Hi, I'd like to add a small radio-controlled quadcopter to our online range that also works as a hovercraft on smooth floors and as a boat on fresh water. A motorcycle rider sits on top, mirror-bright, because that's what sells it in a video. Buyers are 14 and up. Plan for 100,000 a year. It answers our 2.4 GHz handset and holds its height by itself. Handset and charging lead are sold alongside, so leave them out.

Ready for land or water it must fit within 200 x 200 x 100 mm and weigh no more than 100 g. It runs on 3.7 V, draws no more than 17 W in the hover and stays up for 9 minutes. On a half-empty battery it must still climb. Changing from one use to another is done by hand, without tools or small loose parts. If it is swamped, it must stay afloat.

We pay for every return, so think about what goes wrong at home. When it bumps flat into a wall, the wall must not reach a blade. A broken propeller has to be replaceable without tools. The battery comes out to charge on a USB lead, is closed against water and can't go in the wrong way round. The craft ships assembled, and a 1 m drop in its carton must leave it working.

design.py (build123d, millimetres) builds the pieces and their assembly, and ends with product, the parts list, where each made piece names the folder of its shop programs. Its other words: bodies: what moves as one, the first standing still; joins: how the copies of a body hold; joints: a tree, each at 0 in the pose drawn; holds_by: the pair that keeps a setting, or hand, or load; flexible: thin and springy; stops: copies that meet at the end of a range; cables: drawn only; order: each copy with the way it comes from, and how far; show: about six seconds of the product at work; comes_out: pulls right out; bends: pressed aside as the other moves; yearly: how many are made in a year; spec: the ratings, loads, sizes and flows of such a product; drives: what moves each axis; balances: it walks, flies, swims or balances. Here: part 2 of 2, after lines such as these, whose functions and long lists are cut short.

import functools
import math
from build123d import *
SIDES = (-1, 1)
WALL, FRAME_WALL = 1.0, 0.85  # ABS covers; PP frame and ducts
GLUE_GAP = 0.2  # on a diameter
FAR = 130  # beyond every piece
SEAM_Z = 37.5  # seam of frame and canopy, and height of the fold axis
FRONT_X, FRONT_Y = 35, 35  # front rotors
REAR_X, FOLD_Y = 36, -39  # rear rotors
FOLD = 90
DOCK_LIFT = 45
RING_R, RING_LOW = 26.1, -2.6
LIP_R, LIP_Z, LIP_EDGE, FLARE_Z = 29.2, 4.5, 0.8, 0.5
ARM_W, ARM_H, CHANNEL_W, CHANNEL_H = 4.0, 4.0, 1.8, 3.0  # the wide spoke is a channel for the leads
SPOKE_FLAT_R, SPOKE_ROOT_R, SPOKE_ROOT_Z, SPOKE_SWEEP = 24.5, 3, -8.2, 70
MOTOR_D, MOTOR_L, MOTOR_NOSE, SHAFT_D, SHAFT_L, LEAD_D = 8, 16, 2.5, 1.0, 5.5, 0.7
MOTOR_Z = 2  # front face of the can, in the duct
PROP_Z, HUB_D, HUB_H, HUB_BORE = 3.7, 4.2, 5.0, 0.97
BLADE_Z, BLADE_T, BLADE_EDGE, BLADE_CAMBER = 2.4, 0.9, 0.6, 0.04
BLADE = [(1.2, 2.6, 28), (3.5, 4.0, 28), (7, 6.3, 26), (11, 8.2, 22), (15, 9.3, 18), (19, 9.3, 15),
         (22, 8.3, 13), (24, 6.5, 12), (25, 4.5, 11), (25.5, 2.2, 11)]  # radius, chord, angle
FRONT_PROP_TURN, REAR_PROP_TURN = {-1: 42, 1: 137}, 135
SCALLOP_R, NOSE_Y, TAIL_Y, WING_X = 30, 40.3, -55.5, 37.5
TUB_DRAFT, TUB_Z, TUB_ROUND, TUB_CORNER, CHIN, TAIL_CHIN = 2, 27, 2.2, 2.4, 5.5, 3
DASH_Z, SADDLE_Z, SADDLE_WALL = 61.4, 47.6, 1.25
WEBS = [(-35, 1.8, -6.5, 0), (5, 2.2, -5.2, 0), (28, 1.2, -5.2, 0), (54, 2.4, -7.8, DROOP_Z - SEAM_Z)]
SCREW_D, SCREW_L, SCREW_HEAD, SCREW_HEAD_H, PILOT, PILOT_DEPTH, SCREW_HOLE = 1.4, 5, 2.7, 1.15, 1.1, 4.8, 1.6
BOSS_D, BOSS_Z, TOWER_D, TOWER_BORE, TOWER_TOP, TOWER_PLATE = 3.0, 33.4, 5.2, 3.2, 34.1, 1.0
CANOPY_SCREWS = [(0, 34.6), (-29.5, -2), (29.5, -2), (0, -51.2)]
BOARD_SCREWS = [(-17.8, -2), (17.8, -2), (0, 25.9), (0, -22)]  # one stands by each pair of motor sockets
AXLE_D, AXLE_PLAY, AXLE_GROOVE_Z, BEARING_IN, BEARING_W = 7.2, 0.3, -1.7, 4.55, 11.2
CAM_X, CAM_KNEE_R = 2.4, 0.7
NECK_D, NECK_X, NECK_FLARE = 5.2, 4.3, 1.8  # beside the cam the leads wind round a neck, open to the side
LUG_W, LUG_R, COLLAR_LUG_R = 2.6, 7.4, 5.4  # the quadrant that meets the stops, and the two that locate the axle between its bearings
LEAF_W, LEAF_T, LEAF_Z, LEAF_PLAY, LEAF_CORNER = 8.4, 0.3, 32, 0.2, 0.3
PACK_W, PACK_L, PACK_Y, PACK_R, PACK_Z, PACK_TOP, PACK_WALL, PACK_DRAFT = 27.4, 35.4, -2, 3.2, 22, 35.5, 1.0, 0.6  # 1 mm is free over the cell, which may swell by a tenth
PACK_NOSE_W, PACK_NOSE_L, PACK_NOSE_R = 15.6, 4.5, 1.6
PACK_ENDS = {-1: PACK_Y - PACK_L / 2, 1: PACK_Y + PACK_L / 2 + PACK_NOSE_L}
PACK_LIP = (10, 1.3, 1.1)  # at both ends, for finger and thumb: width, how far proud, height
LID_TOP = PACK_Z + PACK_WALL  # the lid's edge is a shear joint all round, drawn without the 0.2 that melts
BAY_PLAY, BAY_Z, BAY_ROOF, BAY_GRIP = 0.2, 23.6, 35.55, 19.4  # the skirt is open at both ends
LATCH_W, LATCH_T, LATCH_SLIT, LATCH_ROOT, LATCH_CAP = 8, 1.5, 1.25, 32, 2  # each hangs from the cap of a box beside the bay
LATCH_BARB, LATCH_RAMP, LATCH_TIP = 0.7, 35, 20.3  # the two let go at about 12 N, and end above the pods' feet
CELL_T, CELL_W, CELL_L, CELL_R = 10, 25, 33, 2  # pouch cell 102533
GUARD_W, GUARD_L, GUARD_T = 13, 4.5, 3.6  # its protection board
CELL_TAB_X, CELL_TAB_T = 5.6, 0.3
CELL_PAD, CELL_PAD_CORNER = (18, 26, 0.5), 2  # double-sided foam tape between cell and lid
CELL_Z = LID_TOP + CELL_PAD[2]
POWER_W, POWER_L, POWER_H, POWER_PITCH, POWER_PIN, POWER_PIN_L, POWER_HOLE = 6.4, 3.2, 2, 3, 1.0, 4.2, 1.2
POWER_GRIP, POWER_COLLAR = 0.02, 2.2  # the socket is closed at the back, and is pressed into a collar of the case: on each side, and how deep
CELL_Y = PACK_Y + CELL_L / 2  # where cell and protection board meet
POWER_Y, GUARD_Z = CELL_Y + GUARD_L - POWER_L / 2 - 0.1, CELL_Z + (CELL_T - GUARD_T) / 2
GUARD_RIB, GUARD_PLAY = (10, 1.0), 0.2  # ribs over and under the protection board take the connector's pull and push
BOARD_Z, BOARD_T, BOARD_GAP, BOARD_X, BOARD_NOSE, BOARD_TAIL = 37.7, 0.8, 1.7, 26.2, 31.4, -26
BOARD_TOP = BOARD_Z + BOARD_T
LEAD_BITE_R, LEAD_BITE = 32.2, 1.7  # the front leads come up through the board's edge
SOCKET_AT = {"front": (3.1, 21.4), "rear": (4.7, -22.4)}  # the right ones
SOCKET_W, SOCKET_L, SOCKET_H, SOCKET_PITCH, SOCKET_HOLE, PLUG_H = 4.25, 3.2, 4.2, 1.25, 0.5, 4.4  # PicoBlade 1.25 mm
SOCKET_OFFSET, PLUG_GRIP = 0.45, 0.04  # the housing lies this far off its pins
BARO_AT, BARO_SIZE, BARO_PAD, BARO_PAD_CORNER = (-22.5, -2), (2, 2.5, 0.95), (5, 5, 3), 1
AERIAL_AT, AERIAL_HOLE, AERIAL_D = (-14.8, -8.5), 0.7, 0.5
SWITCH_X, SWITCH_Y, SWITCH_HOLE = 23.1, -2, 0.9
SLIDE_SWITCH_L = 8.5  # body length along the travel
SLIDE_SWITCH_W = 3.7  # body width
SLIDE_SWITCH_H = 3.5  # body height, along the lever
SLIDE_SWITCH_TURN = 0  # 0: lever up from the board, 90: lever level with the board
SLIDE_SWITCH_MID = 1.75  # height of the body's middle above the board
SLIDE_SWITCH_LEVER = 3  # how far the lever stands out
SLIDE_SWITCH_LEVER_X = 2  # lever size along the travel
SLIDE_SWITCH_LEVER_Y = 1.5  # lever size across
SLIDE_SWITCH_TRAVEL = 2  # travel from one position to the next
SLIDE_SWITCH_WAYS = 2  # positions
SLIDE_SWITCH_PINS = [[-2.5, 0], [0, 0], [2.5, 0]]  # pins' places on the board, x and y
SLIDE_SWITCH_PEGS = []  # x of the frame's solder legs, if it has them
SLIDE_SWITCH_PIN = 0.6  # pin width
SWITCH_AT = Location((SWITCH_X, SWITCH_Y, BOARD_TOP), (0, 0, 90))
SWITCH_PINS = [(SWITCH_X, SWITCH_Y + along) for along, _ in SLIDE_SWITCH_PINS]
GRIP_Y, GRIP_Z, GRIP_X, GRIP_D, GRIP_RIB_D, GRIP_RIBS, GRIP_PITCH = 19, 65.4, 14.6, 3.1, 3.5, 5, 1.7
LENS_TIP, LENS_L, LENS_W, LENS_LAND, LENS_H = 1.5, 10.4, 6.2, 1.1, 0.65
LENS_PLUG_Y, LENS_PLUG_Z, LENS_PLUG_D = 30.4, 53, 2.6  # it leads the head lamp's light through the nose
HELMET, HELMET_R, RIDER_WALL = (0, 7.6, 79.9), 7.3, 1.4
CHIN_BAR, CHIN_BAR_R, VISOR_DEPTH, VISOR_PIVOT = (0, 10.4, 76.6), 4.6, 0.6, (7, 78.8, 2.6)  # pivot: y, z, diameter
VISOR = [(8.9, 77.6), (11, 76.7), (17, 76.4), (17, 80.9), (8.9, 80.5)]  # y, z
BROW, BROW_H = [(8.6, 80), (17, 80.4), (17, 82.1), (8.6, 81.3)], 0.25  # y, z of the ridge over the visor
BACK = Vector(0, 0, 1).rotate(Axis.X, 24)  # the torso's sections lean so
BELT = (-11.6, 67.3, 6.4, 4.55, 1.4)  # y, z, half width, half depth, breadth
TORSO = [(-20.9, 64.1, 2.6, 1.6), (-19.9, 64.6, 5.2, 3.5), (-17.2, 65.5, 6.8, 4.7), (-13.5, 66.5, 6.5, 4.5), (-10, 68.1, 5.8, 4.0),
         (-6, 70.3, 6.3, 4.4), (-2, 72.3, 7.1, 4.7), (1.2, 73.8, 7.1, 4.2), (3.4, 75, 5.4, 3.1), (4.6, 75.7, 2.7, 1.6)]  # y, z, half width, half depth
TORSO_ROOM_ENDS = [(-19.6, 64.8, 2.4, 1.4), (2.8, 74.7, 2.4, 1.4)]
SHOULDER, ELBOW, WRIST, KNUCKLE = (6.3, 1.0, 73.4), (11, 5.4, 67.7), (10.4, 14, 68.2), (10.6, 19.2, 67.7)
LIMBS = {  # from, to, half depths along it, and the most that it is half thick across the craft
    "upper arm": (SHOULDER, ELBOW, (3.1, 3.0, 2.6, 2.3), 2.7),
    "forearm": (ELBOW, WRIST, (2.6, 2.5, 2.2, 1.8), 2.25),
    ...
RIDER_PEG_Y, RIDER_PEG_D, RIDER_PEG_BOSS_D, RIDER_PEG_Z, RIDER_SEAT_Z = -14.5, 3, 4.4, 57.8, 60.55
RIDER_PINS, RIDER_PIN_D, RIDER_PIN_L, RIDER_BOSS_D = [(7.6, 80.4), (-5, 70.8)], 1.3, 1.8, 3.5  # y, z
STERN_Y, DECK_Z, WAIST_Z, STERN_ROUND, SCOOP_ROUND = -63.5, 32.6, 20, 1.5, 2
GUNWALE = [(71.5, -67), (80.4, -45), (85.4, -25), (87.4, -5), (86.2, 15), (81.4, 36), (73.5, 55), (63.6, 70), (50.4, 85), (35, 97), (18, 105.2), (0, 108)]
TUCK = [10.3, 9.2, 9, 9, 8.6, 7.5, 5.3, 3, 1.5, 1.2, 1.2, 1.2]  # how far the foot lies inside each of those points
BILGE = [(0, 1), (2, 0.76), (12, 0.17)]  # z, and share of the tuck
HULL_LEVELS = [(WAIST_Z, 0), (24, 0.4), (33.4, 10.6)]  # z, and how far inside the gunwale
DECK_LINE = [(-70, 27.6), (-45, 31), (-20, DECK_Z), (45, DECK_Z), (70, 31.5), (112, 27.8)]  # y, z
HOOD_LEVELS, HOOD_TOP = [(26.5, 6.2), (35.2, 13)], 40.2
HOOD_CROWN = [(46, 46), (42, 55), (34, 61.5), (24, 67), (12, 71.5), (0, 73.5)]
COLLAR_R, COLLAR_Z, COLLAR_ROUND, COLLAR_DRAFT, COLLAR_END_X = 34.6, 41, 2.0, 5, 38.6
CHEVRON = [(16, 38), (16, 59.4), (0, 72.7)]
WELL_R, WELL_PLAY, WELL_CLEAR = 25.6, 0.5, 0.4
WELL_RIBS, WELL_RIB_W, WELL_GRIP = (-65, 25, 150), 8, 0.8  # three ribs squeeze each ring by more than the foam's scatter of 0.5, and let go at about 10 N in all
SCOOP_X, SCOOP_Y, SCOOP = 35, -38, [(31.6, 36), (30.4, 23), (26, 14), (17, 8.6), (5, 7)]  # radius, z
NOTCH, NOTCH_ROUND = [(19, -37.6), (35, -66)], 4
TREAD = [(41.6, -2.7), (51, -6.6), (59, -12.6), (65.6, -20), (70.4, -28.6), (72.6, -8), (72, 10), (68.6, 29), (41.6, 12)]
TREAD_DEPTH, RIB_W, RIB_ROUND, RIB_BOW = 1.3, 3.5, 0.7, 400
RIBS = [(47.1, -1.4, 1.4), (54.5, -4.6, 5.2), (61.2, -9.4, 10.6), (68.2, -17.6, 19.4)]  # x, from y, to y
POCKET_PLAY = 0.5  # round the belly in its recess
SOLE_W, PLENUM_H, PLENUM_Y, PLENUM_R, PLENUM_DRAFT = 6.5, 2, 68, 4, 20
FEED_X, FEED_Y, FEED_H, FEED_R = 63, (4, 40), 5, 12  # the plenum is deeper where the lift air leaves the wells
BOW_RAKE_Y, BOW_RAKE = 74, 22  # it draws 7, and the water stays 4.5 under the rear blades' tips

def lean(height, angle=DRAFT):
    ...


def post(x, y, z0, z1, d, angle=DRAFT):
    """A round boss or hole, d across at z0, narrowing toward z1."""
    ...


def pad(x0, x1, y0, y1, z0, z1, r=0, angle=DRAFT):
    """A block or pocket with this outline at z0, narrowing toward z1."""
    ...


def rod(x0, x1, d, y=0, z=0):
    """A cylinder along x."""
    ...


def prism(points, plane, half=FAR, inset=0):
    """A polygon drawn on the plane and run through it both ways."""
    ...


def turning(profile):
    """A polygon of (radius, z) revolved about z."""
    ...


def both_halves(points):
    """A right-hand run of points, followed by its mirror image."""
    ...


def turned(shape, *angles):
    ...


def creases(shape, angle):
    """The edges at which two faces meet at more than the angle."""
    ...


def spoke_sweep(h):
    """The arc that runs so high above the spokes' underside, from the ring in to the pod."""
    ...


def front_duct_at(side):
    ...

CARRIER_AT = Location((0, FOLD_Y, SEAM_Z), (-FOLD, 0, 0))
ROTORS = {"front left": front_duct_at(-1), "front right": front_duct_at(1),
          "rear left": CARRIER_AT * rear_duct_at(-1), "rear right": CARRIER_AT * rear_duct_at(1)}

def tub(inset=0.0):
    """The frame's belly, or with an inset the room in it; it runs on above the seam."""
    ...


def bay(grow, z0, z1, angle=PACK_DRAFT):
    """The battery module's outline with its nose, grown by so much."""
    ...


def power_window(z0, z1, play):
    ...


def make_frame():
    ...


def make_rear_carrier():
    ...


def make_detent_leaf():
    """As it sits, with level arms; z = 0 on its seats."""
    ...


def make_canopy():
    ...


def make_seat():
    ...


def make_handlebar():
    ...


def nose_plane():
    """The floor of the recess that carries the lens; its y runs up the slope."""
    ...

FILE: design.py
def lens_outline(grow):
    with BuildSketch(nose_plane()) as shield:
        with BuildLine():
            Polyline(*both_halves([(0.45, LENS_TIP), (LENS_W / 2, LENS_TIP + LENS_L - 1.6), (LENS_W / 2 - 1.3, LENS_TIP + LENS_L)]), close=True)
        make_face()
        if grow:
            offset(amount=grow, kind=Kind.INTERSECTION)
    return shield.sketch.face()


def make_lens():
    base = lens_outline(0)
    with BuildPart() as lens:
        extrude(base, amount=LENS_LAND, dir=(0, 0, 1))
        rim = base.translate((0, 0, LENS_LAND))
        crown = rim.scale(0.62, about=rim.center()).translate(nose_plane().z_dir * LENS_H)
        loft([rim, crown], ruled=True)
        nose = nose_plane()
        in_wall = prism([(-5, -2), (15, -2), (15, 0.3), (-5, 0.3)], Plane(nose.origin, x_dir=nose.y_dir, z_dir=nose.x_dir), 5)
        add(post(0, LENS_PLUG_Y, DASH_Z, LENS_PLUG_Z, LENS_PLUG_D, 0) & in_wall)
    return lens.part


# ---------------------------------------------------------------- propellers

def blade_section(radius, chord, angle, hand):
    """A cambered section; the leading edge is the high one."""
    y, z = hand * chord / 2 * math.cos(math.radians(angle)), chord / 2 * math.sin(math.radians(angle))
    edge, mid, thick = BLADE_EDGE / 2, BLADE_Z + BLADE_CAMBER * chord, BLADE_T / 2 / math.cos(math.radians(angle))
    a, b, c, d = (Vector(radius, u, BLADE_Z + v) for u, v in ((y, z + edge), (-y, -z + edge), (-y, -z - edge), (y, z - edge)))
    return Wire([Edge.make_three_point_arc(a, (radius, 0, mid + thick), b), Edge.make_line(b, c),
                 Edge.make_three_point_arc(c, (radius, 0, mid - thick), d), Edge.make_line(d, a)])


def propeller(hand):
    with BuildPart() as prop:
        with BuildSketch(Plane.XZ):  # hub with its spinner
            with BuildLine():
                wall = Polyline((0, HUB_H), (0, 0), (HUB_D / 2 - lean(BLADE_Z), 0), (HUB_D / 2, BLADE_Z), (HUB_D / 2 - lean(1), BLADE_Z + 1))
                TangentArc(wall @ 0, wall @ 1, tangent=(1, 0))
            make_face()
        revolve(axis=Axis.Z)
        add(turned(Solid.make_loft([blade_section(*row, hand) for row in BLADE]), 0, 180))
        add(post(0, 0, 0, MOTOR_Z + SHAFT_L - PROP_Z, HUB_BORE, 0), mode=Mode.SUBTRACT)  # press fit on the 1 mm shaft
        add(post(0, 0, 0, 0.35, HUB_BORE + 0.6, 45), mode=Mode.SUBTRACT)
    return prop.part


def make_propeller_a():
    """Turns clockwise, seen from above."""
    return propeller(-1)


def make_propeller_b():
    """Turns anticlockwise."""
    return propeller(1)


# ---------------------------------------------------------------- rider, in a right and a left half

def oval(centre, across, half_x, half_across, full=2.0):
    """A section that holds the x direction; the higher full is, the squarer."""
    def bend(v):
        return math.copysign(abs(v) ** (2 / full), v) if abs(v) > 1e-9 else 0

    turns = [math.pi + k * math.pi / 6 for k in range(12)]
    points = [Vector(centre) + Vector(half_x * bend(math.cos(t)), 0, 0) + across * (half_across * bend(math.sin(t))) for t in turns]
    return Wire([Edge.make_spline(points, periodic=True, parameters=list(range(13)))])


def ball(centre, r):
    return Solid.make_sphere(r, Plane(centre, x_dir=(-1, 0, 0), z_dir=(0, 0, 1)))


def torso(rows):
    return Solid.make_loft([oval((0, y, z), BACK, w, h, 2.6) for y, z, w, h in rows])


@functools.cache
def trunk():
    """The right half of body and helmet."""
    pivot_y, pivot_z, pivot_d = VISOR_PIVOT
    belt_y, belt_z, belt_w, belt_h, breadth = BELT
    spine = Vector(1, 0, 0).cross(-BACK)
    with BuildPart() as body:
        add([ball(HELMET, HELMET_R), ball(CHIN_BAR, CHIN_BAR_R)])
        add(prism(BROW, Plane.YZ, 10) & ball(HELMET, HELMET_R + BROW_H))
        add(prism(VISOR, Plane.YZ, 10) - ball(HELMET, HELMET_R - VISOR_DEPTH), mode=Mode.SUBTRACT)
        add(rod(HELMET_R - 1, HELMET_R + 0.2, pivot_d, pivot_y, pivot_z))
        add(torso(TORSO))
        add(Solid.extrude(Face(oval(Vector(0, belt_y, belt_z) - spine * (breadth / 2), BACK, belt_w, belt_h, 2.6)), spine * breadth))
        add(post(0, RIDER_PEG_Y, RIDER_SEAT_Z, RIDER_SEAT_Z + 2, RIDER_PEG_BOSS_D, 0))
        add(post(0, RIDER_PEG_Y, RIDER_SEAT_Z, RIDER_PEG_Z + 0.3, RIDER_PEG_D, 0))
        add(post(0, RIDER_PEG_Y, RIDER_PEG_Z + 0.3, RIDER_PEG_Z, RIDER_PEG_D, 45))
        split(bisect_by=Plane.YZ)
    return body.part


def limb_rows(name, inset=0.0):
    """Centre and half depth at stations along a limb, with both ends rounded."""
    start, end, radii = Vector(LIMBS[name][0]), Vector(LIMBS[name][1]), [r - inset for r in LIMBS[name][2]]
    way, cap = (end - start).normalized(), ((0.97, 0.25), (0.83, 0.56), (0.5, 0.87))
    first = [(start - way * (radii[0] * out), radii[0] * r) for out, r in cap]
    last = [(end + way * (radii[-1] * out), radii[-1] * r) for out, r in reversed(cap)]
    return [*first, *((start + (end - start) * (k / (len(radii) - 1)), r) for k, r in enumerate(radii)), *last]


def limb_across(name):
    return Vector(1, 0, 0).cross(Vector(LIMBS[name][1]) - Vector(LIMBS[name][0])).normalized()


def limb(name):
    flat = min(1, LIMBS[name][3] / max(LIMBS[name][2]))
    return Solid.make_loft([oval(centre, limb_across(name), r * flat, r) for centre, r in limb_rows(name)])


def limb_outline(name, inset):
    """On the limb's middle plane."""
    rows, across = limb_rows(name, inset), limb_across(name)
    return Wire.make_polygon([*(c + across * r for c, r in rows), *(c - across * r for c, r in reversed(rows))])


def torso_outline(inset):
    rows = [(Vector(0, y, z), h - inset) for y, z, _, h in TORSO]
    return Wire.make_polygon([*(c + BACK * h for c, h in rows), *(c - BACK * h for c, h in reversed(rows))])


def peg_boss_outline(inset):
    w = RIDER_PEG_BOSS_D / 2 - inset
    return Wire.make_polygon([(0, RIDER_PEG_Y + u * w, RIDER_SEAT_Z + z) for u, z in ((-1, 0.2 + inset), (1, 0.2 + inset), (1, 3), (-1, 3))])


def shadow(outline, inset, run):
    """An outline run along x, widening as it goes."""
    return Solid.make_loft([outline(inset), outline(inset - lean(abs(run))).translate((run, 0, 0))], ruled=True)


def limb_shadow(name, inset, run):
    return shadow(functools.partial(limb_outline, name), inset, run)


def rider_room():
    """The hollows of a half: chest, helmet, shoulder and thigh."""
    chest = [TORSO_ROOM_ENDS[0], *((y, z, w - RIDER_WALL, h - RIDER_WALL) for y, z, w, h in TORSO[2:-2]), TORSO_ROOM_ENDS[1]]
    with BuildPart() as room:
        add([torso(chest), ball(HELMET, HELMET_R - RIDER_WALL - 0.3)])
        add(Solid.make_cone(1.7, 1.5, SHOULDER[0] + 1.4, Plane((-1, SHOULDER[1] - 0.5, SHOULDER[2] - 0.4), z_dir=(1, 0, 0))))
        add(limb_shadow("thigh", 2.0, -16).translate((0.6, 0, 0)))
    return room.part


@functools.cache
def rider_half():
    with BuildPart() as half:
        add(trunk())
        # armpit, groin, the back of the knee and the instep are filled
        add([limb_shadow(name, -0.15, -15) & shadow(torso_outline, -0.2, 15) for name in ("upper arm", "thigh")])
        add(limb_shadow("thigh", -0.15, -15) & shadow(peg_boss_outline, -0.1, 15))
        add([limb_shadow(outer, 0.1, -5) & limb_shadow(inner, 0.1, 5) for inner, outer in (("thigh", "shin"), ("shin", "boot"))])
        for name in LIMBS:
            add(limb(name))
        split(bisect_by=Plane.YZ)
        add(rider_room(), mode=Mode.SUBTRACT)
        for way in SIDES:  # the glove closes over the grip
            palm = (GRIP_RIB_D + GLUE_GAP) / 2
            add(Solid.make_cone(palm, palm + lean(4), 4, Plane((KNUCKLE[0], GRIP_Y, GRIP_Z), z_dir=(way, 0, 0))), mode=Mode.SUBTRACT)
        for y, z in RIDER_PINS:
            add(Solid.make_cone(RIDER_BOSS_D / 2, RIDER_BOSS_D / 2 + 0.1, HELMET_R - RIDER_WALL if z > HELMET[2] else 5.6, Plane((0, y, z), z_dir=(1, 0, 0))))
    return half.part


def make_rider_right():
    with BuildPart() as half:
        add(rider_half())
        add([rod(0, RIDER_PIN_L + 0.4, RIDER_PIN_D + GLUE_GAP, y, z) for y, z in RIDER_PINS], mode=Mode.SUBTRACT)
    return half.part


def make_rider_left():
    with BuildPart() as half:
        add(rider_half().mirror(Plane.YZ))
        add([rod(0, RIDER_PIN_L, RIDER_PIN_D, y, z) for y, z in RIDER_PINS])
    return half.part


# ---------------------------------------------------------------- hull

def horseshoe(points, z, inset=0.0):
    """A level outline through a half's points and their mirror images, closed straight across at the back. inset: one, or one for each point."""
    spots = [Vector(x, y, z) for x, y in both_halves(points)]
    curve = Edge.make_spline(spots)
    if inset:
        insets = [*inset, *inset[-2::-1]] if isinstance(inset, list) else [inset] * len(spots)
        curve = Edge.make_spline([p + Vector(0, 0, 1).cross(curve % curve.param_at_point(p)) * by for p, by in zip(spots, insets)])
    return Wire([curve, Edge.make_line(curve @ 1, curve @ 0)])


def scoop():
    """The trough in which the rear ducts turn: two bowls, open astern."""
    floor = SCOOP[-1][1]

    def flank(centre, stretch):
        """From the rim down to the floor."""
        return Spline(*((centre + stretch * r, z) for r, z in SCOOP), tangents=((-0.06, -1), (-1, 0)))

    with BuildPart() as trough:
        with BuildSketch(Plane.XZ.offset(-SCOOP_Y)) as half:
            with BuildLine():
                side = flank(SCOOP_X, 1)
                Polyline(side @ 1, (SCOOP_X, floor), (SCOOP_X, (side @ 0).Y), side @ 0)
            make_face()
        revolve(axis=Axis((SCOOP_X, SCOOP_Y, 0), (0, 0, 1)), revolution_arc=180)
        extrude(half.sketch, amount=40, dir=(0, -1, 0))
        with BuildSketch(Plane.YZ):
            with BuildLine():
                side = flank(SCOOP_Y, 0.5)
                Polyline(side @ 1, (SCOOP_Y - 40, floor), (SCOOP_Y - 40, (side @ 0).Y), side @ 0)
            make_face()
        extrude(amount=SCOOP_X, dir=(1, 0, 0))
        mirror(about=Plane.YZ)
    return trough.part


def stern_cut(grow=0.0, angle=1.5):
    """All that lies astern of the transom and in the notch between the floats. With grow, so much more."""
    (x0, y0), (x1, y1) = NOTCH
    x_float = x0 + (x1 - x0) * (STERN_Y - y0) / (y1 - y0)
    with BuildPart() as cut:
        with BuildSketch(Plane.XY.offset(-2)) as plan:
            with BuildLine():
                Polyline(*both_halves([(FAR, -FAR), (FAR, STERN_Y), (x_float, STERN_Y), (x0, y0)]), close=True)
            make_face()
            fillet([v for v in plan.vertices() if abs(v.X) < FAR - 1], NOTCH_ROUND)
            if grow:
                offset(amount=grow)
        extrude(amount=FEED_H if grow else DECK_Z + 4, dir=(0, 0, 1))
        draft(cut.faces().sort_by(Axis.Z)[1:-1], Plane.XY.offset(-1), -angle)
    return cut.part


def well():
    """The right lift well: it guides the ring's wall, grips it by three ribs and carries it on a ledge."""
    seat, wall = SEAM_Z + RING_LOW, RING_R + FRAME_WALL
    bore, grip = wall + WELL_PLAY, wall - WELL_GRIP
    room = turning([(0, -1), (WELL_R - lean(seat + 1), -1), (WELL_R, seat), (bore, seat), (bore + lean(-RING_LOW), SEAM_Z),
                    (LIP_R - 0.6, COLLAR_Z - 0.5), (LIP_R + WELL_CLEAR, COLLAR_Z + 1), (0, COLLAR_Z + 1)])
    rib = prism([(grip, seat - 0.5), (grip + lean(-RING_LOW), SEAM_Z - 0.4), (bore + 0.8, SEAM_Z + 1.2), (bore + 0.8, seat - 0.5)], Plane.XZ, WELL_RIB_W / 2)
    return Pos(FRONT_X, FRONT_Y) * (room - turned(rib, *WELL_RIBS))


def tread():
    """The sunk panel in the right side deck, less its four ribs."""
    with BuildPart() as panel:
        with BuildSketch(Plane.XY.offset(DECK_Z - TREAD_DEPTH)):
            with BuildLine():
                Spline(*TREAD[:5])
                Spline(*TREAD[4:8])
                Polyline(*TREAD[7:], TREAD[0])
            make_face()
            for x, y0, y1 in RIBS:
                arc = Edge.make_three_point_arc((x - y0 ** 2 / RIB_BOW, y0), (x, 0), (x - y1 ** 2 / RIB_BOW, y1))
                SlotArc(arc, RIB_W, mode=Mode.SUBTRACT)
        extrude(amount=2 * TREAD_DEPTH, dir=(0, 0, 1))
    return panel.part


def collar(side):
    with BuildPart() as ring:
        add(post(side * FRONT_X, FRONT_Y, DECK_Z - 4, COLLAR_Z, 2 * COLLAR_R, COLLAR_DRAFT))
        fillet(ring.edges().group_by(Axis.Z)[-1], COLLAR_ROUND)
    return ring.part


def crown():
    """Hood, chevron and the two collars, which rise from the deck."""
    with BuildPart() as top:
        add(Solid.make_loft([*(horseshoe(GUNWALE[6:], z, inset) for z, inset in HOOD_LEVELS), horseshoe(HOOD_CROWN, HOOD_TOP)], ruled=True))
        with BuildSketch(Plane.XY.offset(DECK_Z - 2)):
            with BuildLine():
                Polyline(*both_halves(CHEVRON), close=True)
            make_face()
        extrude(amount=COLLAR_Z - DECK_Z + 2, taper=2, dir=(0, 0, 1))
        add([collar(side) for side in SIDES])
        add(pad(-COLLAR_END_X, COLLAR_END_X, -20, NOSE_Y + 1.5, COLLAR_Z + 1, SEAM_Z + RING_LOW, angle=3), mode=Mode.SUBTRACT)
    return top.part


def battery_room():
    """Under the belly's recess: round the bay's skirt and latches, and round the module's nose. It opens astern, and drains there."""
    grow, floor = BAY_PLAY + FRAME_WALL + POCKET_PLAY, LATCH_TIP - POCKET_PLAY
    w, nose = PACK_W / 2 + BAY_PLAY + LATCH_T + POCKET_PLAY, PACK_NOSE_W / 2 + POCKET_PLAY
    return [pad(-w, w, PACK_ENDS[-1] - grow - 8, PACK_Y + PACK_L / 2 + grow, floor, COLLAR_Z, 5, -1),
            pad(-nose, nose, PACK_Y, PACK_ENDS[1] + PACK_LIP[1] + POCKET_PLAY, floor, TUB_Z, 2.5, -1)]


@functools.cache
def cushion():
    """The plenum inside the sole on which the craft slides. Both wells open into it, so it traps no air that the craft needs afloat."""
    levels = [(z, [tuck + SOLE_W + lean(z, PLENUM_DRAFT) for tuck in TUCK]) for z in (-1, PLENUM_H)]
    with BuildPart() as plenum:
        add(Solid.make_loft([horseshoe(GUNWALE, z, inset) for z, inset in levels], ruled=True))
        add(prism([(PLENUM_Y + lean(1, PLENUM_DRAFT), -1), (PLENUM_Y - lean(FEED_H, PLENUM_DRAFT), FEED_H), (FAR, FEED_H), (FAR, -1)], Plane.YZ), mode=Mode.SUBTRACT)
        add(stern_cut(SOLE_W, PLENUM_DRAFT), mode=Mode.SUBTRACT)
        fillet([e for e in creases(plenum.part, 30) if e.bounding_box().size.Z > PLENUM_H], PLENUM_R)
        add(pad(-FEED_X, FEED_X, *FEED_Y, PLENUM_H - 0.5, FEED_H, FEED_R, 45))
    return plenum.part


def make_hull():
    with BuildPart() as hull:
        bilge = [(z, [share * tuck for tuck in TUCK]) for z, share in BILGE]
        add(Solid.make_loft([horseshoe(GUNWALE, z, inset) for z, inset in (*bilge, *HULL_LEVELS)], ruled=True))
        add(prism([*DECK_LINE, (FAR, 50), (-FAR, 50)], Plane.YZ), mode=Mode.SUBTRACT)
        add([stern_cut(), scoop()], mode=Mode.SUBTRACT)
        rim = [e for e in creases(hull.part, 35) if (e @ 0.5).Z > WAIST_Z + 6.8 and abs((e @ 0.5).X) < SCOOP_X + SCOOP[0][0] + 1]
        fillet([e for e in rim if STERN_Y + 2 < (e @ 0.5).Y < 0], SCOOP_ROUND)
        stern = [e for e in creases(hull.part, 40) if (e @ 0.5).Y < NOTCH[0][1] + 2]
        fillet([e for e in stern if (e @ 0.5).Y < STERN_Y + 2 or (e @ 0.5).Z < WAIST_Z], STERN_ROUND)
        add([tread(), tread().mirror(Plane.YZ)], mode=Mode.SUBTRACT)
        rib_tops = [face for face in hull.faces().filter_by(Plane.XY) if face.area < 150 and face.center().Z > DECK_Z - 0.1]
        fillet([e for face in rib_tops for e in face.edges()], RIB_ROUND)
        add(crown())
        add(prism([(BOW_RAKE_Y, 0), (FAR, lean(FAR - BOW_RAKE_Y, BOW_RAKE)), (FAR, -1), (BOW_RAKE_Y, -1)], Plane.YZ), mode=Mode.SUBTRACT)
        add([cushion(), well(), well().mirror(Plane.YZ)], mode=Mode.SUBTRACT)
        add(tub(-POCKET_PLAY), mode=Mode.SUBTRACT)
        add(battery_room(), mode=Mode.SUBTRACT)
        for angle, width, low, _ in WEBS:  # room for the gussets
            notch = prism([(RING_R + 0.4, RING_LOW + 0.2), (SCALLOP_R + 0.2, low - 2 * POCKET_PLAY), (SCALLOP_R + 1, low - 2 * POCKET_PLAY), (SCALLOP_R + 1, RING_LOW + 0.2)],
                          Plane.XZ, width / 2 + POCKET_PLAY)
            add([front_duct_at(side) * Rot(0, 0, side * angle) * notch for side in SIDES], mode=Mode.SUBTRACT)
    return hull.part


# ---------------------------------------------------------------- battery module

def pack_room(z1):
    return bay(-PACK_WALL, PACK_Z, z1)


def guard_rib(y, z0, z1):
    w, t = GUARD_RIB
    return pad(-w / 2, w / 2, y - t / 2, y + t / 2, z0, z1, angle=-PACK_DRAFT)

def make_battery_case():
    lip_w, lip_out, lip_h = PACK_LIP
    roof, collar = PACK_TOP - PACK_WALL, POWER_W / 2 + PACK_WALL
    with BuildPart() as case:
        add(bay(0, PACK_Z, PACK_TOP))
        chamfer(case.faces().sort_by(Axis.Z)[-1].edges(), 0.4)
        add(pad(-lip_w / 2, lip_w / 2, PACK_ENDS[-1] - lip_out, PACK_ENDS[1] + lip_out, PACK_Z, PACK_Z + lip_h, 1, 3))
        add(pack_room(roof), mode=Mode.SUBTRACT)
        add(guard_rib(CELL_Y + GUARD_PLAY / 2 + GUARD_RIB[1] / 2, GUARD_Z + GUARD_T, roof + PACK_WALL / 2))  # it also keeps the socket off the cell
        add(pad(-collar, collar, CELL_Y + GUARD_RIB[1], PACK_ENDS[1] - PACK_WALL / 2 - 0.2, PACK_TOP - POWER_COLLAR, roof + PACK_WALL / 2, angle=-PACK_DRAFT))
        add(power_window(PACK_TOP - POWER_COLLAR, SEAM_Z, -POWER_GRIP), mode=Mode.SUBTRACT)
        x, y = POWER_W / 2 + 0.2, POWER_L / 2 + 0.2
        add(pad(-x, x, POWER_Y - y, POWER_Y + y, PACK_TOP - POWER_COLLAR, PACK_TOP - POWER_COLLAR + 0.5, angle=30), mode=Mode.SUBTRACT)  # lead-in
    return case.part


def make_battery_lid():
    with BuildPart() as lid:
        add([pack_room(LID_TOP), guard_rib(POWER_Y, GUARD_Z - GUARD_PLAY, LID_TOP)])
    return lid.part


def make_cell():
    with BuildPart() as cell:
        Box(CELL_W, CELL_L, CELL_T, align=(Align.CENTER, Align.MAX, Align.MIN))
        fillet(cell.edges(), CELL_R)
    return cell.part


def foam_pad(size, corner):
    with BuildPart() as foam:
        with BuildSketch():
            RectangleRounded(*size[:2], corner)
        extrude(amount=size[2])
    return foam.part


def make_cell_pad():
    return foam_pad(CELL_PAD, CELL_PAD_CORNER)


def make_cell_guard():
    with BuildPart() as guard:
        with Locations((0, GUARD_L / 2, CELL_T / 2)):
            Box(GUARD_W, GUARD_L, GUARD_T)
        fillet(guard.faces().sort_by(Axis.Y)[-1].edges(), 0.5)
    return guard.part


def make_battery_socket():
    with BuildPart() as socket:
        Box(POWER_W, POWER_L, PACK_TOP - GUARD_Z - GUARD_T, align=(Align.CENTER, Align.CENTER, Align.MAX))
        with Locations(*[(side * POWER_PITCH / 2, 0) for side in SIDES]):
            CounterSinkHole(POWER_PIN / 2, POWER_PIN / 2 + 0.3, POWER_PIN_L + 0.3)
    return socket.part


def make_battery_plug():
    """Under the board; z = 0 on the board's underside."""
    with BuildPart() as plug:
        Box(POWER_W, POWER_L, POWER_H, align=(Align.CENTER, Align.CENTER, Align.MAX))
        with Locations(*[(side * POWER_PITCH / 2, 0, BOARD_T + 0.8) for side in SIDES]):
            Cylinder(POWER_PIN / 2, BOARD_T + 0.8 + POWER_H + POWER_PIN_L, align=(Align.CENTER, Align.CENTER, Align.MAX))
        chamfer(plug.edges().group_by(Axis.Z)[0], 0.25)
    return plug.part


# ---------------------------------------------------------------- flight board

SOCKETS = {f"{end} {name}": (side * x, y) for end, (x, y) in SOCKET_AT.items() for side, name in zip(SIDES, ("left", "right"))}


def socket_at(name):
    """The middle of a housing. The left ones are turned round, so that pin 1, the plus pole, lies inboard on all four."""
    return Location((*SOCKETS[name], BOARD_TOP), (0, 0, 180 if "left" in name else 0)) * Pos(0, SOCKET_OFFSET)


def board_outline():
    with BuildSketch() as outline:
        with Locations((0, (BOARD_NOSE + BOARD_TAIL) / 2)):
            Rectangle(2 * BOARD_X, BOARD_NOSE - BOARD_TAIL)
        with Locations(*[(side * x, y) for side in SIDES for x, y in ((FRONT_X, FRONT_Y), (REAR_X, FOLD_Y))]):
            Circle(SCALLOP_R + BOARD_GAP, mode=Mode.SUBTRACT)
        with Locations(*[tuple((front_duct_at(side) * Pos(LEAD_BITE_R, 0)).position)[:2] for side in SIDES]):
            Circle(LEAD_BITE, mode=Mode.SUBTRACT)
        fillet([v for v in outline.vertices() if abs(v.X) > BOARD_X - 0.1 or not BOARD_TAIL + 0.1 < v.Y < BOARD_NOSE - 0.1], 1)
    return outline.sketch


def make_flight_board():
    holes = [(BOARD_SCREWS, SCREW_HOLE), ([AERIAL_AT], AERIAL_HOLE),
             ([(side * POWER_PITCH / 2, POWER_Y) for side in SIDES], POWER_HOLE),
             (SWITCH_PINS, SWITCH_HOLE),
             ([(x + side * SOCKET_PITCH / 2, y) for x, y in SOCKETS.values() for side in SIDES], SOCKET_HOLE)]
    with BuildPart() as board:
        extrude(board_outline(), amount=BOARD_T)
        for places, d in holes:
            with Locations(*places):
                Hole(d / 2)
    return board.part


def make_motor_socket():
    with BuildPart() as socket:
        Box(SOCKET_W, SOCKET_L, SOCKET_H, align=(Align.CENTER, Align.CENTER, Align.MIN))
        with Locations((0, 0, SOCKET_H + 1 - PLUG_H)):
            Box(SOCKET_W - 1, SOCKET_L - 1, PLUG_H, align=(Align.CENTER, Align.CENTER, Align.MIN), mode=Mode.SUBTRACT)
        with Locations((0, SOCKET_L / 2 - 0.25, SOCKET_H)):
            Box(1, 0.5, 4, mode=Mode.SUBTRACT)  # keyway
        with Locations(*[(side * SOCKET_PITCH / 2, -SOCKET_OFFSET, -0.8) for side in SIDES]):
            Cylinder(0.16, 1.6)
    return socket.part


def make_motor_plug():
    """z = 0 on the socket's rim."""
    with BuildPart() as plug:
        Box(SOCKET_W, SOCKET_L, 1, align=(Align.CENTER, Align.CENTER, Align.MIN))
        Box(SOCKET_W - 1 + PLUG_GRIP, SOCKET_L - 1 + PLUG_GRIP, PLUG_H - 1, align=(Align.CENTER, Align.CENTER, Align.MAX))
        chamfer(plug.faces().sort_by(Axis.Z)[0].edges(), 0.3)
        with Locations((0, SOCKET_L / 2 - 0.25)):
            Box(0.9, 0.5, 1.8, align=(Align.CENTER, Align.CENTER, Align.MAX))  # key
    return plug.part


def make_slide_switch_body():
    run = SLIDE_SWITCH_TRAVEL * (SLIDE_SWITCH_WAYS - 1)
    with BuildPart() as body:
        with Locations(Location((0, 0, SLIDE_SWITCH_MID), (SLIDE_SWITCH_TURN, 0, 0))):
            Box(SLIDE_SWITCH_L - 0.4, SLIDE_SWITCH_W - 0.4, SLIDE_SWITCH_H)  # base
            with Locations((0, 0, 0.4)):
                Box(SLIDE_SWITCH_L, SLIDE_SWITCH_W, SLIDE_SWITCH_H - 0.8)  # steel frame folded round it
            with Locations((0, 0, SLIDE_SWITCH_H / 2)):
                Box(SLIDE_SWITCH_LEVER_X + run + 0.2, SLIDE_SWITCH_LEVER_Y + 0.2, 2, mode=Mode.SUBTRACT)
        with Locations(*[(x, y, -1.2) for x, y in SLIDE_SWITCH_PINS]):
            Box(SLIDE_SWITCH_PIN, 0.4, 4)
        for x in SLIDE_SWITCH_PEGS:
            with Locations((x, 0, -1)):
                Box(0.3, 1.1, 4)
    return body.part


def make_slide_switch_lever():
    with BuildPart() as lever:  # drawn at the -x end of its travel
        with Locations(Location((-SLIDE_SWITCH_TRAVEL * (SLIDE_SWITCH_WAYS - 1) / 2, 0, SLIDE_SWITCH_MID), (SLIDE_SWITCH_TURN, 0, 0))):
            with Locations((0, 0, SLIDE_SWITCH_H / 2 - 0.95)):
                Box(SLIDE_SWITCH_LEVER_X, SLIDE_SWITCH_LEVER_Y, SLIDE_SWITCH_LEVER + 0.95, align=(Align.CENTER, Align.CENTER, Align.MIN))
    return lever.part


def make_barometer():
    with BuildPart() as sensor:
        Box(*BARO_SIZE, align=(Align.CENTER, Align.CENTER, Align.MIN))
        with Locations((0, 0.6, BARO_SIZE[2])):
            Hole(0.15, 0.2)
    return sensor.part


def make_barometer_pad():
    return foam_pad(BARO_PAD, BARO_PAD_CORNER)


# ---------------------------------------------------------------- motors and screws

def make_motor_can():
    with BuildPart() as can:
        Cylinder(MOTOR_D / 2, MOTOR_L, align=(Align.CENTER, Align.CENTER, Align.MAX))
        fillet(can.edges().group_by(Axis.Z)[-1], 0.2)
        with Locations((0, 0, 0.2)):
            Cylinder(MOTOR_NOSE / 2, 0.6)  # front bush
        with Locations((0, 0, -MOTOR_L)):
            Cylinder(MOTOR_D / 2 - 0.5, 0.8, mode=Mode.SUBTRACT)  # the brush cap lies inside the rim
        with PolarLocations(MOTOR_D * 0.3, 3, 90):
            Hole(0.35, 0.6)
        with Locations((0, 0, 0.5)):
            Hole(SHAFT_D / 2 + 0.03, MOTOR_L - 1.5)
    return can.part


def make_motor_shaft():
    with BuildPart() as shaft:
        with Locations((0, 0, SHAFT_L)):
            Cylinder(SHAFT_D / 2, SHAFT_L + MOTOR_L - 3, align=(Align.CENTER, Align.CENTER, Align.MAX))
        chamfer(shaft.edges().group_by(Axis.Z)[-1], 0.1)
    return shaft.part


def make_screw():
    with BuildPart() as screw:
        Cylinder(SCREW_HEAD / 2, SCREW_HEAD_H, align=(Align.CENTER, Align.CENTER, Align.MIN))
        fillet(screw.edges().group_by(Axis.Z)[-1], 0.5)
        add(post(0, 0, 0, 1.1 - SCREW_L, SCREW_D, 0))
        add(post(0, 0, 1.1 - SCREW_L, -SCREW_L, SCREW_D, 26))
        with Locations((0, 0, SCREW_HEAD_H)):
            Box(1.5, 0.35, 1.2, mode=Mode.SUBTRACT)
            Box(0.35, 1.5, 1.2, mode=Mode.SUBTRACT)
    return screw.part


# ---------------------------------------------------------------- leads

def point(body, place, at, way):
    """A point and direction given in the coordinates of place."""
    start = (place * Pos(*at)).position
    return [body, list(start), list(((place * Pos(Vector(at) + Vector(way))).position - start).normalized())]


def motor_lead(name, sign):
    """From the brush cap round the pod's foot, up its slot and along the wide spoke, to the plug on the board. The plus lead, sign 1, ends inboard."""
    side, front = -1 if "left" in name else 1, "front" in name
    pole, bend = -side * sign, 3 * LEAD_D + 0.05
    body, t, can_end, wall = "aircraft" if front else "rear ducts", pole * LEAD_D / 2, MOTOR_Z - MOTOR_L, MOTOR_D / 2 + 0.45
    under_roof = CHANNEL_H - 0.9
    sweep = spoke_sweep(under_roof)
    run_z = RING_LOW + under_roof if front else AXLE_GROOVE_Z - 0.5
    way = [((wall - 2 * bend, t, can_end + 0.4), (0, 0, -1)), ((wall - 2 * bend, t, can_end), (0, 0, -1)), ((wall - bend, t, can_end - bend), (1, 0, 0)),
           ((wall, t, can_end), (0, 0, 1)), ((wall, t, SPOKE_ROOT_Z + 0.3), (0, 0, 1)),
           *((((sweep @ u).X, t, (sweep @ u).Y), (-(sweep % u).X, 0, -(sweep % u).Y)) for u in ((0.85, 0.5, 0.1) if front else (0.85, 0.6))),
           ((RING_R if front else RING_R - 7, t, run_z), (1, 0, 0))]
    x, y = SOCKETS[name]
    x, top = x + pole * SOCKET_PITCH / 2, BOARD_TOP + SOCKET_H + 1
    if front:  # up through the board's edge
        turn_x = LEAD_BITE_R + 0.5
        way += [((turn_x - bend, t, run_z), (1, 0, 0)), ((turn_x, t, run_z + bend), (0, 0, 1)), ((turn_x, t, 7), (0, 0, 1))]
        inside = []
    else:  # round the axle's neck, forward under its lug, and over the board's tail; the loop takes up the fold's 4.7 mm
        r, sweep_r = NECK_D / 2 + LEAD_D / 2 + 0.1, 4 * LEAD_D
        way += [((RING_R, t, run_z), (1, 0, 0))]
        lane = side * ((CAM_X + NECK_X) / 2 - side * t)
        turn = (sweep_r - side * t) / r
        inside = [point(body, CARRIER_AT, (lane + side * sweep_r, -side * t, -r), (-side, 0, 0)),
                  point(body, CARRIER_AT, (lane, r * math.sin(turn), -r * math.cos(turn)), (0, math.cos(turn), math.sin(turn))),
                  point(body, CARRIER_AT, (lane, r, 0), (0, 0, 1)),
                  ["aircraft", [lane, FOLD_Y + LUG_R + 2, SEAM_Z + 1], [0, 0.25, 1]],
                  ["aircraft", [(lane + x) / 2, y - 3, top + 4.5], [0, 1, 0]]]
    last = [["aircraft", [x, y, top + 1], [0, 0, -1]], ["aircraft", [x, y, top], [0, 0, -1]]]
    return [*(point(body, ROTORS[name], at, direction) for at, direction in way), *inside, *last]


def cell_tab(side):
    """A pole of the cell, folded down on to its protection board."""
    x, y, top = side * CELL_TAB_X, CELL_Y, GUARD_Z + GUARD_T
    return [["aircraft", [x, y, top + 1.8], [0, 1, 0]], ["aircraft", [x, y + 1.8, top], [0, 0, -1]]]


HANDS = {"front left": "A", "front right": "B", "rear left": "B", "rear right": "A"}
LEAD_COLOURS = {"A": ("red", "blue"), "B": ("white", "black")}


def prop_at(name):
    turn = FRONT_PROP_TURN[-1 if "left" in name else 1] - ROTORS[name].orientation.Z if "front" in name else REAR_PROP_TURN
    return ROTORS[name] * Location((0, 0, PROP_Z), (0, 0, turn))


if __name__ == "__main__":
    can, shaft, screw, socket, plug = make_motor_can(), make_motor_shaft(), make_screw(), make_motor_socket(), make_motor_plug()
    prop_a, prop_b = make_propeller_a(), make_propeller_b()
    assembly = Compound(children=[
        make_hull(),  # Hull-1
        make_frame(),  # Frame-1
        CARRIER_AT * make_rear_carrier(),  # Rear carrier-1
        Pos(0, FOLD_Y, LEAF_Z) * make_detent_leaf(),  # Detent leaf-1
        make_canopy(),  # Canopy-1
        make_seat(),  # Seat-1
        make_handlebar(),  # Handlebar-1
        make_lens(),  # Lens-1
        make_rider_right(),  # Rider right-1
        make_rider_left(),  # Rider left-1
        *[place * Pos(0, 0, MOTOR_Z) * can for place in ROTORS.values()],  # Motor can
        *[place * Pos(0, 0, MOTOR_Z) * shaft for place in ROTORS.values()],  # Motor shaft
        *[prop_at(name) * prop_a for name in ROTORS if HANDS[name] == "A"],  # Propeller A
        *[prop_at(name) * prop_b for name in ROTORS if HANDS[name] == "B"],  # Propeller B
        Pos(0, 0, BOARD_Z) * make_flight_board(),  # Flight board-1
        *[socket_at(name) * socket for name in SOCKETS],  # Motor socket
        *[socket_at(name) * Pos(0, 0, SOCKET_H) * plug for name in SOCKETS],  # Motor plug
        SWITCH_AT * make_slide_switch_body(),  # Switch body-1
        SWITCH_AT * make_slide_switch_lever(),  # Switch lever-1
        Pos(*BARO_AT, BOARD_TOP) * make_barometer(),  # Barometer-1
        Pos(*BARO_AT, BOARD_TOP) * make_barometer_pad(),  # Barometer pad-1
        Pos(0, POWER_Y, BOARD_Z) * make_battery_plug(),  # Battery plug-1
        make_battery_case(),  # Battery case-1
        make_battery_lid(),  # Battery lid-1
        Pos(0, CELL_Y, CELL_Z) * make_cell(),  # Cell-1
        Pos(0, PACK_Y, LID_TOP) * make_cell_pad(),  # Cell pad-1
        Pos(0, CELL_Y, CELL_Z) * make_cell_guard(),  # Cell guard-1
        Pos(0, POWER_Y, PACK_TOP) * make_battery_socket(),  # Battery socket-1
        *[Pos(x, y, BOARD_TOP) * screw for x, y in BOARD_SCREWS],  # Screw
        *[Location((x, y, BOSS_Z - TOWER_PLATE), (180, 0, 0)) * screw for x, y in CANOPY_SCREWS],  # Screw
    ])

MOTOR = "coreless motor 8 x 16, shaft 1, 3.7 V, 55000 rpm idle, 2.5 A"
CELL = "lithium polymer pouch cell 102533, 3.7 V, 700 mAh, 15 C, 25 C in bursts, with potted protection board, thermistor and cut-off at 60 C"
SWITCH = "slide switch SPDT, 8.5 x 3.7, 2 mm travel, lever 3"
YELLOW, BLACK = "#e2ea10 plastic", "#1c1c1e plastic"
NUMBER = {name: k for k, name in enumerate(ROTORS, 1)}
PROPS = {name: f"Propeller {HANDS[name]}-{1 if 'front' in name else 2}" for name in ROTORS}
SCREWS = [f"Screw-{k}" for k, _ in enumerate(BOARD_SCREWS + CANOPY_SCREWS, 1)]
UP, DOWN = [0, 0, 1], [0, 0, -1]


def rotor_axis(name):
    return UP if "front" in name else [0, 1, 0]


def motor_steps(end):
    return [{"put": [f"Motor can-{k}", f"Motor shaft-{k}"], "from": rotor_axis(name), "travel": 25} for name, k in NUMBER.items() if end in name]


def spin(turns):
    return {f"{name} rotor": turns * 360 * (-1 if HANDS[name] == "A" else 1) for name in ROTORS}


product = {
    "name": "Three-in-one hovercraft quadcopter",
    "yearly": 100000,
    "pieces": {
        "Hull": {"folder": "hull", "material": "foam", "finish": "#3c3c3e foam"},
        "Frame": {"folder": "frame", "material": "PP", "finish": YELLOW},
        "Rear carrier": {"folder": "rear_carrier", "material": "PP", "finish": YELLOW},
        "Detent leaf": {"folder": "detent_leaf", "material": "stainless spring steel 301", "finish": "stainless steel", "flexible": True},
        "Canopy": {"folder": "canopy", "material": "ABS", "finish": YELLOW},
        "Seat": {"folder": "seat", "material": "ABS", "finish": BLACK},
        "Handlebar": {"folder": "handlebar", "material": "ABS", "finish": BLACK},
        "Lens": {"folder": "lens", "material": "PC", "finish": "clear"},
        "Rider right": {"folder": "rider_right", "material": "ABS", "finish": "chrome"},  # both halves are vacuum-metallised and lacquered
        "Rider left": {"folder": "rider_left", "material": "ABS", "finish": "chrome"},
        "Propeller A": {"folder": "propeller_a", "material": "PP", "finish": "white plastic"},
        "Propeller B": {"folder": "propeller_b", "material": "PP", "finish": BLACK},  # the colour tells the hands apart
        "Flight board": {"folder": "flight_board", "material": "FR4", "finish": "green"},
        "Barometer pad": {"folder": "barometer_pad", "material": "foam", "finish": "black foam"},  # open-cell
        "Cell pad": {"folder": "cell_pad", "material": "foam", "finish": "black foam"},
        "Battery case": {"folder": "battery_case", "material": "ABS", "finish": YELLOW},
        "Battery lid": {"folder": "battery_lid", "material": "ABS", "finish": YELLOW},
        "Motor can": {"bought": MOTOR, "material": "steel, nickel plated", "finish": "nickel", "grams": 3.4},
        "Motor shaft": {"bought": MOTOR, "material": "stainless steel", "finish": "steel", "grams": 0.15},
        "Motor socket": {"bought": "PicoBlade header, 2 poles, 1.25 mm, upright, 2.5 A with AWG 26", "material": "nylon", "finish": "white plastic", "grams": 0.05},
        "Motor plug": {"bought": "PicoBlade plug, 2 poles, 1.25 mm, keyed, 2.5 A with AWG 26", "material": "nylon", "finish": "white plastic", "grams": 0.04},
        "Switch body": {"bought": SWITCH, "material": "zinc steel", "finish": "zinc steel", "grams": 0.24},
        "Switch lever": {"bought": SWITCH, "material": "pom", "finish": "black plastic", "grams": 0.04},
        "Barometer": {"bought": "pressure sensor BMP280, 2 x 2.5", "material": "steel lid on laminate", "finish": "steel", "grams": 0.01},
        "Battery plug": {"bought": "battery connector, pin half, 2 poles, 3 mm, 9 A, 15 A for 10 s", "material": "gold-plated brass in nylon", "finish": "black plastic", "grams": 0.15},
        "Battery socket": {"bought": "battery connector, socket half, closed back, 2 poles, 3 mm, 9 A, 15 A for 10 s", "material": "gold-plated brass in nylon", "finish": "black plastic", "grams": 0.2},
        "Cell": {"bought": CELL, "material": "foil pouch, lithium polymer", "finish": "silver foil", "grams": 16.5},
        "Cell guard": {"bought": CELL, "material": "circuit board and cell tabs, potted in resin", "finish": "black plastic", "grams": 0.5},
        "Screw": {"bought": "TAPPING 1.4x5", "finish": "nickel"},
    },
    "bodies": {
        "hull": ["Hull-1"],
        "aircraft": ["Frame-1", "Detent leaf-1", "Canopy-1", "Seat-1", "Handlebar-1", "Lens-1", "Rider right-1", "Rider left-1", "Motor can-1", "Motor can-2",
                     "Flight board-1", "Switch body-1", "Barometer-1", "Barometer pad-1", "Battery plug-1", "Battery case-1", "Battery lid-1", "Cell-1", "Cell guard-1",
                     "Cell pad-1", "Battery socket-1", *(f"Motor {half}-{k}" for half in ("socket", "plug") for k in NUMBER.values()), *SCREWS],
        "rear ducts": ["Rear carrier-1", "Motor can-3", "Motor can-4"],
        "switch lever": ["Switch lever-1"],
        **{f"{name} propeller": [f"Motor shaft-{k}", PROPS[name]] for name, k in NUMBER.items()},
    },
    "joins": [
        *([f"Motor can-{k}", "Frame-1" if "front" in name else "Rear carrier-1", how] for name, k in NUMBER.items() for how in ("press", "snap")),
        *([PROPS[name], f"Motor shaft-{k}", "press"] for name, k in NUMBER.items()),
        *([f"Motor socket-{k}", "Flight board-1", "solder"] for k in NUMBER.values()),
        *([f"Motor plug-{k}", f"Motor socket-{k}", "press"] for k in NUMBER.values()),  # held by its spring contacts and friction lock
        *([part, "Flight board-1", "solder"] for part in ("Switch body-1", "Barometer-1", "Battery plug-1")),
        ["Barometer pad-1", "Flight board-1", "glue"],  # adhesive at its rim only, so that the sensor breathes through it
        *([part, "Canopy-1", "glue"] for part in ("Seat-1", "Handlebar-1", "Lens-1")),
        ["Rider left-1", "Rider right-1", "glue"],
        *([half, part, "glue"] for half in ("Rider right-1", "Rider left-1") for part in ("Seat-1", "Handlebar-1")),
        ["Battery socket-1", "Cell guard-1", "solder"],
        ["Battery socket-1", "Battery case-1", "press"],
        *(["Cell pad-1", part, "glue"] for part in ("Cell-1", "Battery lid-1")),  # self-adhesive
        ["Battery lid-1", "Battery case-1", "weld"],  # ultrasonic, tight all round
        ["Battery case-1", "Frame-1", "snap"],
        ["Battery socket-1", "Battery plug-1", "press"],  # spring contacts on the two pins
    ],
    "joints": [
        {"name": "dock", "type": "slide", "on": "hull", "moves": "aircraft", "at": [0, FRONT_Y, SEAM_Z], "axis": UP, "range": [0, DOCK_LIFT],
         "comes_out": True, "holds_by": ["Hull-1", "Frame-1"]},
        {"name": "fold", "type": "hinge", "on": "aircraft", "moves": "rear ducts", "at": [0, FOLD_Y, SEAM_Z], "axis": [1, 0, 0], "range": [0, FOLD],
         "holds_by": ["Detent leaf-1", "Rear carrier-1"]},
        {"name": "power switch", "type": "slide", "on": "aircraft", "moves": "switch lever", "at": [SWITCH_X, SWITCH_Y, BOARD_TOP + SLIDE_SWITCH_MID], "axis": [0, 1, 0],
         "range": [0, SLIDE_SWITCH_TRAVEL], "holds_by": ["Switch body-1", "Switch lever-1"]},
        *({"name": f"{name} rotor", "type": "hinge", "on": "aircraft" if "front" in name else "rear ducts", "moves": f"{name} propeller",
           "at": list(place.position), "axis": rotor_axis(name)} for name, place in ROTORS.items()),
    ],
    "stops": [{"joint": "dock", "at": 0, "between": ["Frame-1", "Hull-1"]},
              *({"joint": "fold", "at": end, "between": ["Rear carrier-1", "Frame-1"]} for end in (0, FOLD))],
    "bends": [["Detent leaf-1", "Rear carrier-1"]],
    # Direct drive, 0.63 mN m an ampere. Full throttle: 2.5 A, 26700 rpm and 28 g of thrust; hover: 1.6 A, 21000 rpm and 17 g; stalled: 4.8 A
    "drives": [{"joint": f"{name} rotor", "by": [f"Motor can-{k}", f"Motor shaft-{k}"], "rated": 0.00145, "peak": 0.0029, "speed": 160000} for name, k in NUMBER.items()],
    "balances": True,
    # VBAT: the cell's 3.7 V, 4.5 A in the hover and 10.1 A at full throttle, through its protection board and the battery connector to the board's power tracks.
    # +3V3: regulator U2 from VBAT, 60 mA, for controller, radio, inertial sensor, barometer and lamps. The slide switch enables it, and when off grounds
    # its enable pin through 470 ohms, so that a wet switch stays off.
    # Motors: pin 1 on VBAT, pin 2 on a low-side transistor (Q1 to Q4, over 20 A each, flyback diode, gate pull-down), by two leads and a keyed plug each.
    # The front pair and the rear pair each return through a shunt of 10 milliohms, which the controller reads: a blocked rotor draws twice what its duty allows.
    # The plugs bear 2.5 A for good and 4.8 A for 50 ms. The controller starts the motors in turn, so the supply peaks at 12.4 A, and after 10 s over 1.8 A a motor
    # it throttles back to that, which keeps a can's loss under 2.5 W.
    # Stop: the handset's stop key, a lost signal, a rotor blocked for 50 ms or the slide switch takes all four gates low. There are no brakes or encoders.
    # Motors come with their plugs on: a plug drops through the pod's floor, and the leads are pressed sideways into the open channel.
    # Inertial sensor, barometer and both lamps sit on the board; the radio has a wire aerial.
    "cables": [
        *({"d": LEAD_D, "finish": f"{colour} plastic", "through": motor_lead(name, sign)} for name in ROTORS for sign, colour in zip((1, -1), LEAD_COLOURS[HANDS[name]])),
        *({"d": CELL_TAB_T, "finish": "nickel", "through": cell_tab(side)} for side in SIDES),
        {"d": AERIAL_D, "finish": "black plastic", "through": [  # aerial, a quarter wave long
            ["aircraft", [*AERIAL_AT, BOARD_TOP], UP], ["aircraft", [-13.5, -4, 43.5], [0.4, 1, 0]], ["aircraft", [-10, 9, 45], [0.5, 1, 0.4]],
            ["aircraft", [-3.5, 14.5, 51.5], [0.6, 0.4, 1]]]},
    ],
    "order": [
        {"put": ["Hull-1"]},
        {"group": "board", "steps": [
            {"put": ["Flight board-1"]},
            {"put": ["Barometer-1", *(f"Motor socket-{k}" for k in NUMBER.values())], "from": UP, "travel": 10},
            {"put": ["Switch body-1", "Switch lever-1"], "from": UP, "travel": 10},
            {"put": ["Battery plug-1"], "from": DOWN, "travel": 10},
            {"put": ["Barometer pad-1"], "from": UP, "travel": 10}]},
        {"group": "rear", "steps": [{"put": ["Rear carrier-1"]}, *motor_steps("rear")]},
        {"group": "rider", "steps": [{"put": ["Rider right-1"]}, {"put": ["Rider left-1"], "from": [-1, 0, 0], "travel": 10}]},
        {"group": "top", "steps": [
            {"put": ["Canopy-1"]},
            *({"put": [part], "from": UP, "travel": 25} for part in ("Lens-1", "Seat-1", "Handlebar-1", "@rider"))]},
        {"group": "battery", "steps": [
            {"put": ["Battery lid-1"]},
            {"put": ["Cell pad-1"], "from": UP, "travel": 10},
            {"put": ["Cell-1", "Cell guard-1"], "from": UP, "travel": 15},
            {"put": ["Battery socket-1"], "from": UP, "travel": 10},
            {"put": ["Battery case-1"], "from": UP, "travel": 20}]},
        {"group": "aircraft", "steps": [
            {"put": ["Frame-1"]},
            *motor_steps("front"),
            {"put": ["Detent leaf-1"], "from": UP, "travel": 15},
            {"put": ["@rear"], "from": UP, "travel": 45},
            {"put": ["@board"], "from": UP, "travel": 20},
            {"put": SCREWS[:len(BOARD_SCREWS)], "from": UP, "travel": 15},
            {"put": [f"Motor plug-{k}" for k in NUMBER.values()], "from": UP, "travel": 10},
            {"put": ["@top"], "from": UP, "travel": 45},
            {"put": SCREWS[len(BOARD_SCREWS):], "from": DOWN, "travel": 20},
            *({"put": [PROPS[name]], "from": rotor_axis(name), "travel": 8} for name in ROTORS),
            {"put": ["@battery"], "from": DOWN, "travel": 20}]},
        {"put": ["@aircraft"], "from": UP, "travel": DOCK_LIFT},
    ],
    "show": [
        {"light": True, "move": spin(3), "seconds": 1.5, "steady": True},
        {"move": {"dock": DOCK_LIFT}, "seconds": 0.8},
        {"move": {"fold": FOLD}, "seconds": 0.8},
        {"move": spin(7), "seconds": 1.8, "steady": True},
        {"move": {"fold": 0}, "seconds": 0.7},
        {"move": {"dock": 0}, "seconds": 0.7},
    ],
    "spec": {"size": [180, 180, 75], "grams": 80, "volts": 3.7, "watts": 17, "run_hours": 0.15},
}
